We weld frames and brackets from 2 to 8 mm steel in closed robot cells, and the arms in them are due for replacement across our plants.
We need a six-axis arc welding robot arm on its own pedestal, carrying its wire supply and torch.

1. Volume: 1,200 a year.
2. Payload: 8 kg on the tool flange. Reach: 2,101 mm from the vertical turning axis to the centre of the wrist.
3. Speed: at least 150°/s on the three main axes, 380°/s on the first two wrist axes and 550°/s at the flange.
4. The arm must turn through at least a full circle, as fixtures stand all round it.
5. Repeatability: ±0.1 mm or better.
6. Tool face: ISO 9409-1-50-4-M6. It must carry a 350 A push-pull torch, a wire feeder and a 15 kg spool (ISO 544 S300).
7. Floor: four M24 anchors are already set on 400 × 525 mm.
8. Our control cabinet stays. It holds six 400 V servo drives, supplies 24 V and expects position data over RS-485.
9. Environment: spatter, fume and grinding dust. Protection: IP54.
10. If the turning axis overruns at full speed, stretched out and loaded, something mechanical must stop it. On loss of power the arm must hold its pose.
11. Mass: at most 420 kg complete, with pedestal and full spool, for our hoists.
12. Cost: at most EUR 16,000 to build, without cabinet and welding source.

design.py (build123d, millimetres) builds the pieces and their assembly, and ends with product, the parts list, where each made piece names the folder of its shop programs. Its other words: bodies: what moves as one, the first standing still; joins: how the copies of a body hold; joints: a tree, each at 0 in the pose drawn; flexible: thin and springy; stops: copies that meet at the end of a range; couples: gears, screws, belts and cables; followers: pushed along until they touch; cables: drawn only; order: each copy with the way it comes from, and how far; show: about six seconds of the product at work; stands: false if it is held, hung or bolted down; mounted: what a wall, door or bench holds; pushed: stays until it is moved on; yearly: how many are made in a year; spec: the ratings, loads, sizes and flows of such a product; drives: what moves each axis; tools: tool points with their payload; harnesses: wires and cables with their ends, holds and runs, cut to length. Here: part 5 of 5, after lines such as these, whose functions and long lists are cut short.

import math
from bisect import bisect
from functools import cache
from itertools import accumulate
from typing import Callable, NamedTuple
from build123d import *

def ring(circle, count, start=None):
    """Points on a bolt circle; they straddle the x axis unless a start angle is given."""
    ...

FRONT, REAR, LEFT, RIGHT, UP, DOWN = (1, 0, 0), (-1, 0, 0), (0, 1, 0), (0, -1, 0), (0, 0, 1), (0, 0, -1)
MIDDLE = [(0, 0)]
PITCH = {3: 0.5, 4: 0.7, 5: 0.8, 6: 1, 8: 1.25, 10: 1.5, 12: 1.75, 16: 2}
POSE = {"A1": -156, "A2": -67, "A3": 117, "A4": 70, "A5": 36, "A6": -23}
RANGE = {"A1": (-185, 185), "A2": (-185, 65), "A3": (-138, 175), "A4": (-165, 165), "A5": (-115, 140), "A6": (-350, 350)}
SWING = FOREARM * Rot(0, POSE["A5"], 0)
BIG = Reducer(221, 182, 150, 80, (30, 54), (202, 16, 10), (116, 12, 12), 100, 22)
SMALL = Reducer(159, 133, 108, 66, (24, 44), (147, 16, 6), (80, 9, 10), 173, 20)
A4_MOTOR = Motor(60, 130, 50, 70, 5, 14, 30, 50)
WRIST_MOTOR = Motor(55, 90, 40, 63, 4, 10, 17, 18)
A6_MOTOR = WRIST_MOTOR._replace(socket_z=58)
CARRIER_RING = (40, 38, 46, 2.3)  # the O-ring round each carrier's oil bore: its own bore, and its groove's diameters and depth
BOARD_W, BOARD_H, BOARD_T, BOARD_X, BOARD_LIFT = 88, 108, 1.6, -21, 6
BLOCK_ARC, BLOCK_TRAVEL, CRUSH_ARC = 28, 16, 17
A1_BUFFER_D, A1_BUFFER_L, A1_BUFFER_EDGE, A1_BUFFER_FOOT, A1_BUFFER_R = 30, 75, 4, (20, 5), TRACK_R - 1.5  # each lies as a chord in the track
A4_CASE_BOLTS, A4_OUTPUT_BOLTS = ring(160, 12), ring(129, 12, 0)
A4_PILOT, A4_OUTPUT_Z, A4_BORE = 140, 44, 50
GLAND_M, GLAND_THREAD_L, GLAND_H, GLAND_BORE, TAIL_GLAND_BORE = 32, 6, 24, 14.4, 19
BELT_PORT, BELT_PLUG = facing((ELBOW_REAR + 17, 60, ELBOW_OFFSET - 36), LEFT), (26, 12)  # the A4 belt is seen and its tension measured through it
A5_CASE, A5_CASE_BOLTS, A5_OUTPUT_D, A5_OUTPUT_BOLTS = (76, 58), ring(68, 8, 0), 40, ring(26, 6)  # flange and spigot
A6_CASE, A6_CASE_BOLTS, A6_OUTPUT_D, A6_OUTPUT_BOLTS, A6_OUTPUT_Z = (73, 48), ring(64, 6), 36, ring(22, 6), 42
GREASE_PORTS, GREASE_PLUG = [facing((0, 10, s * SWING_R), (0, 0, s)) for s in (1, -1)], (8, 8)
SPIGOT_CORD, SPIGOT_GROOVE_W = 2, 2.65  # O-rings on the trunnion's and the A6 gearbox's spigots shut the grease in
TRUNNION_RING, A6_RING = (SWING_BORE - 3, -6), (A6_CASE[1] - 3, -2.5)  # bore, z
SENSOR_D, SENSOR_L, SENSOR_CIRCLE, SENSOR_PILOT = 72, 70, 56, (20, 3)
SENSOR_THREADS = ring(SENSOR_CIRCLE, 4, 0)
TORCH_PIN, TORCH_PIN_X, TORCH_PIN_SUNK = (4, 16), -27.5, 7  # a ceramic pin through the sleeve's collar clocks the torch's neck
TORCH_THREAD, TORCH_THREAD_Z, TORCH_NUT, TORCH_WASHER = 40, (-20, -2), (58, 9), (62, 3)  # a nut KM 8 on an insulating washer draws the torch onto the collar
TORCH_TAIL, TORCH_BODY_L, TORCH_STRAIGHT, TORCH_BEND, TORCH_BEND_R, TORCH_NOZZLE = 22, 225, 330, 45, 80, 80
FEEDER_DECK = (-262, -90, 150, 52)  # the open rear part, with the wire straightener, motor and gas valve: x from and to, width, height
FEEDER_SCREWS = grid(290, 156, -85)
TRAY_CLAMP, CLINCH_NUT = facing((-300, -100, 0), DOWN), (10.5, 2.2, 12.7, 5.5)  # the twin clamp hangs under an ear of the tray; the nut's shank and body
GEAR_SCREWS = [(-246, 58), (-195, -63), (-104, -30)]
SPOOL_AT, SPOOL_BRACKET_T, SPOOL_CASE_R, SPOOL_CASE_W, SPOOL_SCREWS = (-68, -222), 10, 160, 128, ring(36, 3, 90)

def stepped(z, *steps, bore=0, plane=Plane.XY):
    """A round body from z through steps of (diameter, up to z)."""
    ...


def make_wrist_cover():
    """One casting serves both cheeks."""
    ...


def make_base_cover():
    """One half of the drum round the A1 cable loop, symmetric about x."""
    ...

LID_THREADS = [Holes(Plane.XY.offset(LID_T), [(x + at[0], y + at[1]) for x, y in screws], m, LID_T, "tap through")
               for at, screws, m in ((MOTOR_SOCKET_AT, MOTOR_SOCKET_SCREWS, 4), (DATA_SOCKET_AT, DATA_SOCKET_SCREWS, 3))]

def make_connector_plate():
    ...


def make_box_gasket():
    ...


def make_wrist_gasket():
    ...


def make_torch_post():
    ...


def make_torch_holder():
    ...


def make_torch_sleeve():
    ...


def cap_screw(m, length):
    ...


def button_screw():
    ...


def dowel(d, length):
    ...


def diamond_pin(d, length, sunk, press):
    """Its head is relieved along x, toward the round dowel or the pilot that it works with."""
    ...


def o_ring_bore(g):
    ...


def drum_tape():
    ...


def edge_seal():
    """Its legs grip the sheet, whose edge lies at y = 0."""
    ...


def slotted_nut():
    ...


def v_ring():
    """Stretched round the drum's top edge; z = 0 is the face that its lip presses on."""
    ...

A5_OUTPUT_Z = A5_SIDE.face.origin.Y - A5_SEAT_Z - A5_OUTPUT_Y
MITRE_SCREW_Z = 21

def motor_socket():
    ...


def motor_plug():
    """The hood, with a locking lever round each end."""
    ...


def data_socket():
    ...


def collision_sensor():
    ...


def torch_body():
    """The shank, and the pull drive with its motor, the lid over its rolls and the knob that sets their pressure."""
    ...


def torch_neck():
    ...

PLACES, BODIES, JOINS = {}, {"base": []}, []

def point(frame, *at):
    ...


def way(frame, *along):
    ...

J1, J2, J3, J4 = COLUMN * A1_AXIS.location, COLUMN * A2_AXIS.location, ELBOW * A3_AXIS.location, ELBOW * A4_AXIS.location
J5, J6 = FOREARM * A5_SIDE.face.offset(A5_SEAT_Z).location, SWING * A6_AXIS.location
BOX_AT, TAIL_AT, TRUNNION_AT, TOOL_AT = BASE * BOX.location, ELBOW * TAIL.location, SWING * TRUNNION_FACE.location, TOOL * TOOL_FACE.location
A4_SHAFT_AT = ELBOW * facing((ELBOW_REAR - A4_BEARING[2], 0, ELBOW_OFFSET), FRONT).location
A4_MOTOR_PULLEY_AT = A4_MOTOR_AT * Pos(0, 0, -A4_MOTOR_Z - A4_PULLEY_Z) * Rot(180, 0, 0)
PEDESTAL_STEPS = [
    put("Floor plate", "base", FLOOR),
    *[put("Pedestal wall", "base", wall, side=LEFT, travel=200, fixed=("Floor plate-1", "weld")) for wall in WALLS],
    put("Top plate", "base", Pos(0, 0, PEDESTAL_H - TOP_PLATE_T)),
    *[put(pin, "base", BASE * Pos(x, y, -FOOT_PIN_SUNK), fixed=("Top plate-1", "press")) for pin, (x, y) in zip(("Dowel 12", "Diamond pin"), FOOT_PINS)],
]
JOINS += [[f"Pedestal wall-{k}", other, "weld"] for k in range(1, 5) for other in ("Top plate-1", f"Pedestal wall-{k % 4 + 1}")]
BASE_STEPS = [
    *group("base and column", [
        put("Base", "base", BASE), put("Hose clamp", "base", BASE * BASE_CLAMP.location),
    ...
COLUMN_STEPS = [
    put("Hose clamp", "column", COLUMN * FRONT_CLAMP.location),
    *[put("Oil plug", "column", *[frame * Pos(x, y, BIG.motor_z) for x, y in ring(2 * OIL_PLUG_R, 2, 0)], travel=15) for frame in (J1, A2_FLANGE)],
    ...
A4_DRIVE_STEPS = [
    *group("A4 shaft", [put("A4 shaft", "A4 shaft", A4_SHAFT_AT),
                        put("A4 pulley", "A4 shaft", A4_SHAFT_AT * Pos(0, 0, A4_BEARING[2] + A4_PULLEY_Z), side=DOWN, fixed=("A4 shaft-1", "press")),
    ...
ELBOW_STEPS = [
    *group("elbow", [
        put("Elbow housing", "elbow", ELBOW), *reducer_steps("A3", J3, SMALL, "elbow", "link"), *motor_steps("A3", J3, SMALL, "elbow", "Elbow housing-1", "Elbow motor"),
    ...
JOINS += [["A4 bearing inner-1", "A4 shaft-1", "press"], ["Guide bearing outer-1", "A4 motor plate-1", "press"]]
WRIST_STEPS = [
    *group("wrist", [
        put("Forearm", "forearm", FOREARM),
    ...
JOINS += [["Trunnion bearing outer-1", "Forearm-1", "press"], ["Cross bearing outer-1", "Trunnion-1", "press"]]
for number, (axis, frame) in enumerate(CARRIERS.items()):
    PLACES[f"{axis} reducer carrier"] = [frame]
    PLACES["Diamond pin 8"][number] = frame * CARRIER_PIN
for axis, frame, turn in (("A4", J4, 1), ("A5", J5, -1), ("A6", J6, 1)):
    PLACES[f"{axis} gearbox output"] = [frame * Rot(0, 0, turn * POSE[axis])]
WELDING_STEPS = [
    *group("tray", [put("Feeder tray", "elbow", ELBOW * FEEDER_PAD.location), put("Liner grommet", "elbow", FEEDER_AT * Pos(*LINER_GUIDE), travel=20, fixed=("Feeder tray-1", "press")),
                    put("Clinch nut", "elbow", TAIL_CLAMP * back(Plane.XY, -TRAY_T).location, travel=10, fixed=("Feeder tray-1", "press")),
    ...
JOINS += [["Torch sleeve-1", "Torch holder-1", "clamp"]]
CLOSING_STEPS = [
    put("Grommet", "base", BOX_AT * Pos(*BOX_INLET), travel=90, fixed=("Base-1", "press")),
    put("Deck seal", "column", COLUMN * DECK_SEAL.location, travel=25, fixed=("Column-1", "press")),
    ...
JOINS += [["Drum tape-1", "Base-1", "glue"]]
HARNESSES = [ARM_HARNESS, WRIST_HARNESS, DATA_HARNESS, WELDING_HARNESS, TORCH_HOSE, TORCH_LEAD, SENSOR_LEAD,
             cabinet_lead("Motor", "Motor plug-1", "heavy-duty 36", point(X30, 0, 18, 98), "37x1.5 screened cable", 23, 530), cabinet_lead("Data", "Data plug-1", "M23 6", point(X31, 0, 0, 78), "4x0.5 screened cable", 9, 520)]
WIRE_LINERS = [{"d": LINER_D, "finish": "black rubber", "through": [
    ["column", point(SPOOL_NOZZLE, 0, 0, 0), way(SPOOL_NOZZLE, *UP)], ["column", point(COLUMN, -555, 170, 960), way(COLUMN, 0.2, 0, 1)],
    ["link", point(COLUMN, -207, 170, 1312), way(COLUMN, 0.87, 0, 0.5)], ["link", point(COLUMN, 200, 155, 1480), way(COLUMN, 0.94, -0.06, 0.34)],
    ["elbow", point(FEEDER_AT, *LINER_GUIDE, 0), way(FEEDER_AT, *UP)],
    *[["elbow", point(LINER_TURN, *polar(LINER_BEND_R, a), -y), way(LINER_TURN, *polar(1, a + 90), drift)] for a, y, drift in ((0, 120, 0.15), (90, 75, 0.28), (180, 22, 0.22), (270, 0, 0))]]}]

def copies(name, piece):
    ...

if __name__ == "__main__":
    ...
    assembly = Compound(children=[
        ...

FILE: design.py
        *copies("Diamond pin 6", diamond_pin(6, 12, 8, 0.02)),  # Diamond pin 6
        *copies("Collision sensor", collision_sensor()),  # Collision sensor
        *copies("Torch post", make_torch_post()),  # Torch post
        *copies("Torch holder", make_torch_holder()),  # Torch holder
        *copies("Screw M5x25", cap_screw(5, 25)),  # Screw M5x25
        *copies("Torch body", torch_body()),  # Torch body
        *copies("Torch neck", torch_neck()),  # Torch neck
        *copies("Torch sleeve", make_torch_sleeve()),  # Torch sleeve
        *copies("Torch pin", dowel(TORCH_PIN[0] - 0.02, TORCH_PIN[1])),  # Torch pin
        *copies("Torch washer", stepped(0, TORCH_WASHER, bore=TORCH_THREAD + 0.5)),  # Torch washer
        *copies("Torch nut", slotted_nut()),  # Torch nut
        *copies("Washer M6", stepped(0, (12, 1.6), bore=6.4)),  # Washer M6
        *copies("Screw M6x25", cap_screw(6, 25)),  # Screw M6x25
        *copies("Wrist gasket", make_wrist_gasket()),  # Wrist gasket
        *copies("A5 cover", make_wrist_cover()),  # A5 cover
        *copies("Cover washer", stepped(0, (7, 0.5), bore=4.3)),  # Cover washer
        *copies("Screw M4x20", cap_screw(4, 20)),  # Screw M4x20
        *copies("A6 cover", make_wrist_cover()),  # A6 cover
        *copies("Box gasket", make_box_gasket()),  # Box gasket
        *copies("Connector plate", make_connector_plate()),  # Connector plate
        *copies("Motor socket", motor_socket()),  # Motor socket
        *copies("Screw M4x8", cap_screw(4, 8)),  # Screw M4x8
        *copies("Data socket", data_socket()),  # Data socket
        *copies("Base cover", make_base_cover()),  # Base cover
        *copies("Drum tape", drum_tape()),  # Drum tape
        *copies("Edge seal", edge_seal()),  # Edge seal
        *copies("Button screw M6x10", button_screw()),  # Button screw M6x10
        *copies("Drum seal", v_ring()),  # Drum seal
        *copies("Motor plug", motor_plug()),  # Motor plug
        *copies("Data plug", stepped(-12, (18.04, 0), (27, 22), (23, 46), (15, 58))),  # Data plug
    ])

ORANGE, BLACK, STEEL = "#e6821e paint", "#26272a paint", "steel"
FEEDER = "robot wire feeder, four rolls, 42 V, with wire straightener, gas valve and torch socket"


def made(name, material, finish, folder=None):
    return {name: {"folder": folder or name.lower().replace(" ", "_"), "material": material, "finish": finish}}


def bought(name, grams, finish=STEEL, material="steel", threads=()):
    return {"bought": name, "grams": grams, "finish": finish, "material": material, **({"threads": list(threads)} if threads else {})}


def tapped(points, m, z0, z1, male=False, pitch=None):
    return [{"male": male, "d": m, "pitch": pitch or PITCH[m], "from": [x, y, z0], "to": [x, y, z1]} for x, y in points]


def reducer_pieces(axis, name, g, grams):
    circle, count, m = g.carrier_bolts
    return {f"{axis} reducer case": bought(name, grams[0], "blackened steel"), f"{axis} reducer carrier": bought(name, grams[1], threads=tapped(ring(circle, count), m, 0, 22)),
            f"{axis} reducer input": bought(name, grams[2])}


def gearbox_pieces(axis, name, grams, threads):
    return {f"{axis} gearbox case": bought(name, grams[0], "blackened steel"), f"{axis} gearbox output": bought(name, grams[1], "blackened steel", threads=threads), f"{axis} gearbox input": bought(name, grams[2])}


def motor_pieces(piece, name, grams, threads=(), shaft=()):
    return {piece: bought(name, grams[0], BLACK, "aluminium", threads), f"{piece} rotor": bought(name, grams[1], threads=shaft)}


def hinge(name, on, moves, frame, along=UP):
    joint = {"name": name, "type": "hinge", "on": on, "moves": moves, "at": point(frame, 0, 0, 0), "axis": way(frame, *along)}
    return joint | {"range": [end - POSE[name] for end in RANGE[name]]} if name in RANGE else joint


def geared(follows, drive, ratio, unit):
    return {"follows": follows, "drive": drive, "ratio": ratio, "between": [f"{drive} {unit} input-1", f"{drive} {unit} {'carrier' if unit == 'reducer' else 'output'}-1"], "unit": True}


def drive(joint, motor, number, rated, peak, speed):
    return {"joint": joint, "by": [f"{motor}-{number}", f"{motor} rotor-{number}"], "rated": rated, "peak": peak, "speed": speed, "brake": True}


def axes(*angles):
    return dict(zip(POSE, angles))


product = {
    "name": "Six-axis arc welding robot, 8 kg, 2,101 mm",
    "yearly": 1200,
    "pieces": {
        **made("Floor plate", "mild steel S235", BLACK), **made("Top plate", "mild steel S235", BLACK), **made("Pedestal wall", "mild steel S235", BLACK),
        **made("Base", "ductile iron", BLACK), **made("Base cover", "steel DC01", "#37383b paint"), **made("Connector box", "aluminium A356", "#37383b paint"),
        **made("Connector plate", "mild steel S235", "zinc steel"), **made("Box gasket", "rubber NBR", "black rubber"), **made("Resolver board", "FR4", "green"),
        **made("Column", "ductile iron", ORANGE), **made("Motor flange", "steel C45", "blackened steel"),
        **made("Stop block", "alloy steel 42CrMo4", "blackened steel"), **made("Stop keeper", "structural steel S355", "zinc steel"), **made("Bearing retainer", "mild steel S235", "zinc steel"),
        **made("Clamp plate", "mild steel S235", "zinc steel"), **made("Input shaft", "case-hardening steel 16MnCr5", STEEL),
        **made("Link arm", "aluminium A356", ORANGE), **made("Elbow housing", "aluminium A356", ORANGE), **made("A4 motor plate", "aluminium 6061-T6", ORANGE),
        **made("A4 shaft", "structural steel S355", STEEL), **made("A4 pulley", "aluminium 7075-T6", "aluminium"), **made("A4 motor pulley", "aluminium 7075-T6", "aluminium"),
        **made("Pulley disc", "mild steel S235", "zinc steel"), **made("Nut bar", "mild steel S235", "zinc steel"), **made("Gauge bar", "mild steel S235", "zinc steel"),
        **made("Guide tube", "aluminium 6061-T6", "aluminium"), **made("Forearm", "aluminium A356", ORANGE), **made("Motor slide", "mild steel S235", "zinc steel"),
        **made("Pulley", "aluminium 7075-T6", "aluminium"), **made("A5 cover", "aluminium A356", "#d5d5d8 paint", "wrist_cover"), **made("A6 cover", "aluminium A356", ORANGE, "wrist_cover"),
        **made("Wrist gasket", "rubber NBR", "black rubber"), **made("Swing housing", "aluminium A356", ORANGE),
        **made("Trunnion", "steel C45", STEEL), **made("Cross shaft", "alloy steel 42CrMo4", STEEL), **made("Tool flange", "alloy steel 42CrMo4", "blackened steel"),
        **made("Torch holder", "aluminium 6061-T6", "aluminium"), **made("Feeder tray", "mild steel S235", BLACK), **made("Tail cover", "aluminium A356", ORANGE),
        **made("Spool bracket", "mild steel S235", BLACK), **made("Tail gasket", "rubber NBR", "black rubber"), **made("Torch post", "aluminium 6061-T6", "aluminium"), **made("Torch sleeve", "acetal (POM)", "black plastic"),
        **reducer_pieces("A1", "cycloidal reducer size 125, 121:1, 1225 Nm, with main bearings", BIG, (5300, 7900, 700)),
        **reducer_pieces("A2", "cycloidal reducer size 125, 137:1, 1225 Nm, with main bearings", BIG, (5300, 7900, 700)),
        **reducer_pieces("A3", "cycloidal reducer size 42, 126:1, 412 Nm, with main bearings", SMALL, (2300, 3100, 1400)),
        **gearbox_pieces("A4", "hollow strain wave gearbox size 40, 50:1, bore 50, with crossed-roller bearing", (2500, 2200, 500), tapped(A4_OUTPUT_BOLTS, 5, A4_OUTPUT_Z, A4_OUTPUT_Z - 10)),
        **gearbox_pieces("A5", "strain wave gearbox size 17, 80:1, with crossed-roller bearing", (330, 220, 60), tapped(A5_OUTPUT_BOLTS, 5, A5_OUTPUT_Z, A5_OUTPUT_Z + 11)),
        **gearbox_pieces("A6", "strain wave gearbox size 14, 50:1, with crossed-roller bearing", (380, 200, 80), tapped(A6_OUTPUT_BOLTS, 4, A6_OUTPUT_Z, A6_OUTPUT_Z - 8)),
        # The axes' top speeds are reached in short moves between welds, above the main motors' rated speed and under their limit.
        **motor_pieces("Main motor", "AC servo motor 3 kW 400 V, 9.5 Nm at 3000 rpm, limit 4500 rpm, flange 130, with 24 V brake and resolver", (8200, 2300)),
        **motor_pieces("A2 motor", "AC servo motor 3.6 kW 400 V, 11.5 Nm at 3000 rpm, limit 4500 rpm, flange 130, with 24 V brake and resolver", (9500, 2700)),
        **motor_pieces("Elbow motor", "AC servo motor 1.5 kW 400 V, 4.8 Nm at 3000 rpm, limit 4500 rpm, flange 130, with 24 V brake and resolver", (5900, 1600)),
        **motor_pieces("A4 motor", "AC servo motor 800 W 400 V, 1.3 Nm at 6000 rpm, flange 60, with 24 V brake and resolver", (1650, 450),
                       shaft=tapped(MIDDLE, 5, -A4_MOTOR.shaft_length, 13 - A4_MOTOR.shaft_length)),
        **motor_pieces("Wrist motor", "AC servo motor 300 W 400 V, 0.5 Nm at 6000 rpm, flange 55, with 24 V brake and resolver, front sockets", (800, 200), tapped(ring(WRIST_MOTOR.circle, 4), 4, 0, 8)),
        **motor_pieces("A6 motor", "AC servo motor 300 W 400 V, 0.5 Nm at 6000 rpm, flange 55, with 24 V brake and resolver, rear sockets", (800, 200), tapped(ring(A6_MOTOR.circle, 4), 4, 0, 8)),
        "Guide bearing inner": bought("ball bearing 6808-2RS C3, 40 x 52 x 7", 14), "Guide bearing outer": bought("ball bearing 6808-2RS C3, 40 x 52 x 7", 19),
        "A4 bearing inner": bought("ball bearing 6811-2RS, 55 x 72 x 9", 35), "A4 bearing outer": bought("ball bearing 6811-2RS, 55 x 72 x 9", 48),
        "Trunnion bearing inner": bought("ball bearing 6810-2RS C3, 50 x 65 x 7", 22), "Trunnion bearing outer": bought("ball bearing 6810-2RS C3, 50 x 65 x 7", 30),
        "Cross bearing inner": bought("double-row angular contact ball bearing 3000-2RS, 10 x 26 x 12", 9), "Cross bearing outer": bought("double-row angular contact ball bearing 3000-2RS, 10 x 26 x 12", 15),
        "Mitre gear": bought("mitre gear, module 1.5, 20 teeth, bore 10 with keyway, hardened", 28, threads=[{"male": False, "d": 4, "pitch": 0.7, "from": [0, 10, MITRE_SCREW_Z], "to": [0, 5, MITRE_SCREW_Z]}]),
        "Key 3": bought("parallel key DIN 6885 A 3 x 3 x 8", 0.5), "Key 5": bought("parallel key DIN 6885 A 5 x 5 x 20", 3.7),
        "A4 belt": bought("toothed belt HTD 320-5M-15", 17, "black rubber", "rubber CR"),
        "A5 belt": bought("toothed belt HTD 380-5M-10", 14, "black rubber", "rubber CR"), "A6 belt": bought("toothed belt HTD 500-5M-10", 18, "black rubber", "rubber CR"),
        "Shaft seal": bought("radial shaft seal DIN 3760 40 x 55 x 8", 14, "brown rubber", "rubber FKM"), "Drum seal": bought("V-ring seal VL-450", 55, "black rubber", "rubber NBR"),
        "Shaft cap": bought("sealing end cap 24 x 7", 5, "black rubber", "rubber NBR"),
        "Wrist grommet": bought("split cable gland M32x1.5, IP66, with sealing insert for two 7.2 and two 4.5 cables", 32, "black plastic", "PA6", tapped(MIDDLE, GLAND_M, 0, -GLAND_THREAD_L, True, 1.5)),
        "Deck seal": bought("split gel-filled harness grommet 40 / 28 with retaining lip, IP65", 28, "black rubber", "rubber NBR"),
        "Drum tape": bought("self-adhesive closed-cell EPDM sponge tape 10 x 5, 1240 long", 9, "black rubber", "foam"),
        "Edge seal": bought("self-gripping EPDM edge profile with sponge bead, for 2 mm sheet, 124 long", 2, "black rubber", "foam"),
        "A1 buffer": bought("single-use crash buffer 30 x 75, aluminium honeycomb, 1200 J at 24 kN over 50 mm, foot tapped M5", 45, "aluminium", "aluminium", tapped(MIDDLE, 5, 0, A1_BUFFER_FOOT[1] + 2)),
        "Grease plug": bought("screw plug DIN 906 M8x1", 2, "zinc steel", threads=tapped(MIDDLE, GREASE_PLUG[0], 0, -GREASE_PLUG[1], True, 1)),
        "Belt plug": bought("screw plug DIN 906 M26x1.5", 42, "zinc steel", threads=tapped(MIDDLE, BELT_PLUG[0], 0, -BELT_PLUG[1], True, 1.5)),
        "Gear shim": bought("pack of shim rings 10 x 14, 0.05 to 0.5 thick", 0.6), "Snap ring": bought("snap ring SB 52 for bores, 2.3 x 1.5", 4, "blackened steel", "spring steel") | {"flexible": True},
        "Wave spring": bought("wave spring for 72 mm bearings, 4.5 free, 200 N at 2.5", 4, material="spring steel") | {"flexible": True},
        "Clamp cover": bought("cover plate DIN 3015-3, group 5D, phosphated", 94, "blackened steel"), "Torch pin": bought("zirconia ceramic dowel pin 4 f7 x 16", 1.2, "white plastic", "ceramic"),
        "Torch washer": bought("insulating washer 40.5 x 62 x 3", 7, "brown plastic", "phenolic laminate"),
        "Torch nut": bought("slotted nut DIN 981 KM 8, M40x1.5", 85, threads=tapped(MIDDLE, TORCH_THREAD, 0, TORCH_NUT[1], pitch=1.5)),
        **{f"O-ring {bore}": {"bought": f"ORING {bore}x3", "material": "rubber NBR"} for bore in (o_ring_bore(BIG), o_ring_bore(SMALL), CARRIER_RING[0])},
        **{f"O-ring {bore}": {"bought": f"ORING {bore}x{SPIGOT_CORD}", "material": "rubber NBR"} for bore, _ in (TRUNNION_RING, A6_RING)},
        "Oil plug": bought("magnetic screw plug DIN 906 M18x1.5", 16, "zinc steel", threads=tapped(MIDDLE, 18, 0, -10, True, 1.5)),
        "A2 buffer": bought("polyurethane stop buffer 50 x 40 with M10 stud", 125, "#e8c92a plastic", "TPU", tapped(MIDDLE, 10, 0, -15, True)),
        "A3 buffer": bought("polyurethane ring buffer 64 x 32 on a steel sleeve, bore 12.5", 165, "black rubber", "TPU"),
        "Gauge cartridge": bought("mastering gauge cartridge M8 with feeler pin and cap", 25, "zinc steel", threads=tapped(MIDDLE, 8, 0, -8, True)),
        "Long cartridge": bought("mastering gauge cartridge M8 with long feeler pin and cap", 27, "zinc steel", threads=tapped(MIDDLE, 8, 0, -8, True)),
        "Lifting eye": bought("lifting eye bolt DIN 580 M12", 180, "zinc steel", threads=tapped(MIDDLE, 12, 0, -20, True)),
        "Hose clamp": bought("half of pipe clamp DIN 3015-1, 35 mm", 28, "black plastic", "PA6"), "Twin clamp": bought("half of twin pipe clamp DIN 3015-3, 35 mm", 35, "black plastic", "PA6"),
        "Tail clamp": bought("half of twin pipe clamp DIN 3015-3, 22 mm", 16, "black plastic", "PA6"), "Tail clamp cover": bought("cover plate DIN 3015-3, group 3D, phosphated", 56, "blackened steel"),
        "Grommet": bought("split gel-filled harness grommet 34 / 24, IP65", 15, "black rubber", "rubber NBR"), "Tube bush": bought("open end bush for 45 x 4 tube", 3, "black plastic", "PA6"),
        "Standoff": bought("hexagon standoff M3 x 6, male and female", 1.2, "brass", "brass", tapped(MIDDLE, 3, 0, -6, True) + tapped(MIDDLE, 3, BOARD_LIFT, BOARD_LIFT - 5.2)),
        "Motor socket": bought("heavy-duty bulkhead socket size 16B, 40 contacts, 500 V 16 A", 260, "#9a9da0 paint", "aluminium"),
        "Motor plug": bought("heavy-duty hood plug size 16B, 500 V 16 A", 340, "#9a9da0 paint", "aluminium"),
        "Data socket": bought("M23 flange socket, 6 poles", 45, "nickel", "brass"), "Data plug": bought("M23 plug, 6 poles", 90, "nickel", "brass"),
        "Supply coupling": bought("hose pack coupling for welding current, gas and control, 350 A", 380, "black plastic", "brass", tapped(MIDDLE, 12, 0, -15, True)),
        "Wire feeder": bought(FEEDER, 4200, "#2b2c2e plastic", "PA6-GF30", tapped(FEEDER_SCREWS, 6, 0, 14) + tapped(GEAR_SCREWS, 5, FEEDER_DECK[3], FEEDER_DECK[3] - 13)), "Feeder gear": bought(FEEDER, 2300, "aluminium", "aluminium"),
        "Cable clip": bought("cushioned P-clip DIN 3016, 23 x 14, M6", 9, "zinc steel"), "Clinch nut": bought("self-clinching nut M8", 4, "zinc steel", "steel", tapped(MIDDLE, 8, -CLINCH_NUT[1], CLINCH_NUT[3])),
        "Liner grommet": bought("rubber grommet 20 / 13 for 4 mm sheet", 3, "black rubber", "rubber NBR"),
        "Tail gland": bought("split cable gland M32x1.5, IP66, with sealing insert for three 7.2 and three 4.5 cables", 32, "#d5d5d8 plastic", "PA6", tapped(MIDDLE, GLAND_M, 0, -GLAND_THREAD_L, True, 1.5)),
        "Spool case": bought("spool case for 300 mm spools, with braked hub", 1300, "#1e1e20 plastic", "PA6-GF30", tapped(SPOOL_SCREWS, 8, 0, 14) + tapped(MIDDLE, 16, SPOOL_CASE_W - 3, SPOOL_CASE_W + 14, True)),
        "Spool lid": bought("lid of the spool case", 420, "#2c2826 plastic", "PC"), "Spool nut": bought("star nut M16", 35, "black plastic", "PA6-GF30", tapped(MIDDLE, 16, 0, 16)),
        "Wire spool": bought("welding wire 1.2 mm on spool ISO 544 S300, 15 kg", 15700, "copper"),
        "Collision sensor": bought("torch collision sensor for flange ISO 9409-1-50-4-M6", 650, "black anodised aluminium", "aluminium", tapped(SENSOR_THREADS, 5, SENSOR_L, SENSOR_L - 13)),
        "Torch body": bought(f"MIG push-pull robot torch 350 A, {TORCH_BEND} degree neck", 1800, "aluminium", "aluminium", tapped(MIDDLE, TORCH_THREAD, *TORCH_THREAD_Z, True, 1.5)),
        "Torch neck": bought(f"MIG push-pull robot torch 350 A, {TORCH_BEND} degree neck", 550, "nickel", "copper"),
        **{name: {"bought": f"ISO4762 {name.split()[-1]}"} for name in PLACES if name.startswith("Screw")},
        **{name: {"bought": f"ISO4026 {name.split()[-1]}"} for name in PLACES if name.startswith("Set screw")},
        "Button screw M6x10": {"bought": "ISO7380 M6x10"}, **{name: {"bought": f"ISO10642 {name.split()[-1]}"} for name in PLACES if name.startswith("Countersunk")},
        "Lock washer M6": bought("serrated lock washer DIN 6798 A, M6", 0.5), "Lock washer M8": bought("serrated lock washer DIN 6798 A, M8", 0.9),
        "Conical washer": bought("conical spring washer DIN 6796 M4", 0.4),
        "Cover washer": bought("conical safety washer M4, 4.3 x 7 x 0.5", 0.1), "Conical washer M8": bought("conical safety washer M8, heavy, 8.4 x 13", 0.7),
        **{name: {"bought": f"ISO7089 {name.split()[-1]}"} for name in PLACES if name.startswith("Washer")},
        "Diamond pin": bought("ground diamond locating pin 12 x 24, shank r6", 18), "Diamond pin 8": bought("ground diamond locating pin 8 x 18, shank r6", 6),
        "Diamond pin 6": bought("ground diamond locating pin 6 x 12, shank r6", 2.4), "Dowel 12": {"bought": "ISO2338 12x24"}, "Dowel 5": {"bought": "ISO2338 5x16"},
    },
    "bodies": BODIES,
    "joins": JOINS,
    # Ranges are the controller's; A1, A2 and A3 have buffers 2 to 3 degrees beyond them. A stop that is struck at more than 250 mm/s is replaced.
    # The torch hose is long enough for the travel of A4, A5 and A6; for its life, welding programs keep the sum of A4 and A6 within 210 degrees.
    "joints": [
        hinge("A1", "base", "column", J1), hinge("A2", "column", "link", J2), hinge("A3", "link", "elbow", J3),
        hinge("A4", "elbow", "forearm", J4), hinge("A5", "forearm", "swing", SWING, LEFT), hinge("A6", "swing", "flange", TOOL_AT),
        hinge("A1 stop", "column", "A1 stop", J1) | {"range": [-BLOCK_TRAVEL, BLOCK_TRAVEL]},
        hinge("A1 rotor", "column", "A1 rotor", J1), hinge("A2 rotor", "column", "A2 rotor", J2), hinge("A3 rotor", "elbow", "A3 rotor", J3),
        hinge("A4 shaft", "elbow", "A4 shaft", A4_SHAFT_AT), hinge("A4 rotor", "elbow", "A4 rotor", A4_MOTOR_PULLEY_AT),
        hinge("A5 input", "forearm", "A5 input", J5, DOWN), hinge("A5 rotor", "forearm", "A5 rotor", PLACES["Motor slide"][0], DOWN),
        hinge("A6 input", "swing", "A6 input", J6), hinge("A6 cross shaft", "swing", "A6 cross shaft", TRUNNION_AT), hinge("A6 rotor", "forearm", "A6 rotor", PLACES["Motor slide"][1]),
    ],
    "stops": [{"joint": "A1 stop", "at": s * BLOCK_TRAVEL, "between": ["Stop block-1", f"A1 buffer-{k}"]} for k, s in ((1, -1), (2, 1))],
    "followers": [{"joint": "A1 stop", "between": ["Stop block-1", "Base-1"], "pushed": True}],
    "couples": [
        geared("A1 rotor", "A1", -121, "reducer"), geared("A2 rotor", "A2", 137, "reducer"), geared("A3 rotor", "A3", -126, "reducer"),
        geared("A4 shaft", "A4", -50, "gearbox"), geared("A5 input", "A5", -80, "gearbox"), geared("A6 input", "A6", -50, "gearbox"),
        {"follows": "A4 rotor", "drive": "A4 shaft", "between": ["A4 motor pulley-1", "A4 pulley-1"], "belt": "A4 belt-1"},
        {"follows": "A5 rotor", "drive": "A5 input", "between": ["Pulley-1", "Pulley-2"], "belt": "A5 belt-1"},
        {"follows": "A6 cross shaft", "drive": "A6 input", "ratio": -1, "between": ["Mitre gear-1", "Mitre gear-2"]},
        # The A6 belt passes the A5 axis, so its motor also turns by the A5 angle; the couple leaves that out
        {"follows": "A6 rotor", "drive": "A6 cross shaft", "between": ["Pulley-3", "Pulley-4"], "belt": "A6 belt-1"},
    ],
    "drives": [drive("A1", "Main motor", 1, 950, 2400, 200), drive("A2", "A2 motor", 1, 1225, 3000, 175), drive("A3", "Elbow motor", 1, 410, 1000, 190),
               drive("A4", "A4 motor", 1, 45, 80, 430), drive("A5", "Wrist motor", 1, 29, 56, 430), drive("A6", "A6 motor", 1, 7, 23, 630) | {"with": "A5"}],
    "tools": [{"on": "Tool flange-1", "at": point(TOOL_AT, 0, 0, 0), "payload_kg": 8}],
    "harnesses": HARNESSES,
    "cables": WIRE_LINERS,
    "order": PEDESTAL_STEPS + BASE_STEPS + COLUMN_STEPS + ELBOW_STEPS + WRIST_STEPS + WELDING_STEPS + CLOSING_STEPS,
    "show": [
        {"move": axes(25, -18, -20, -170, -45, 150), "seconds": 1.2},
        {"move": axes(71, -11, -19, -69, 24, 37), "seconds": 1.1},
        {"move": axes(72, -6, -9, -71, 10, 36), "seconds": 0.5},
        {"move": axes(62, -6, -8, -72, 10, 23), "seconds": 0.8, "steady": True},
        {"move": axes(52, -4, -10, -74, 10, 11), "seconds": 0.8, "steady": True},
        {"move": axes(44, -1, -13, -76, 10, -1), "seconds": 0.8, "steady": True},
        {"move": axes(43, -7, -22, -74, 22, 0), "seconds": 0.4},
        {"move": axes(0, 0, 0, 0, 0, 0), "seconds": 0.8},
    ],
    # The four M24 anchors belong to the floor.
    "stands": False, "mounted": ["Floor plate-1"],
    "spec": {"grams": 367000, "volts": 400, "ip": 54, "mates": [["Tool flange-1", "PCD 50"]], "loads": [{"on": "Tool flange-1", "newtons": 80}]},
}
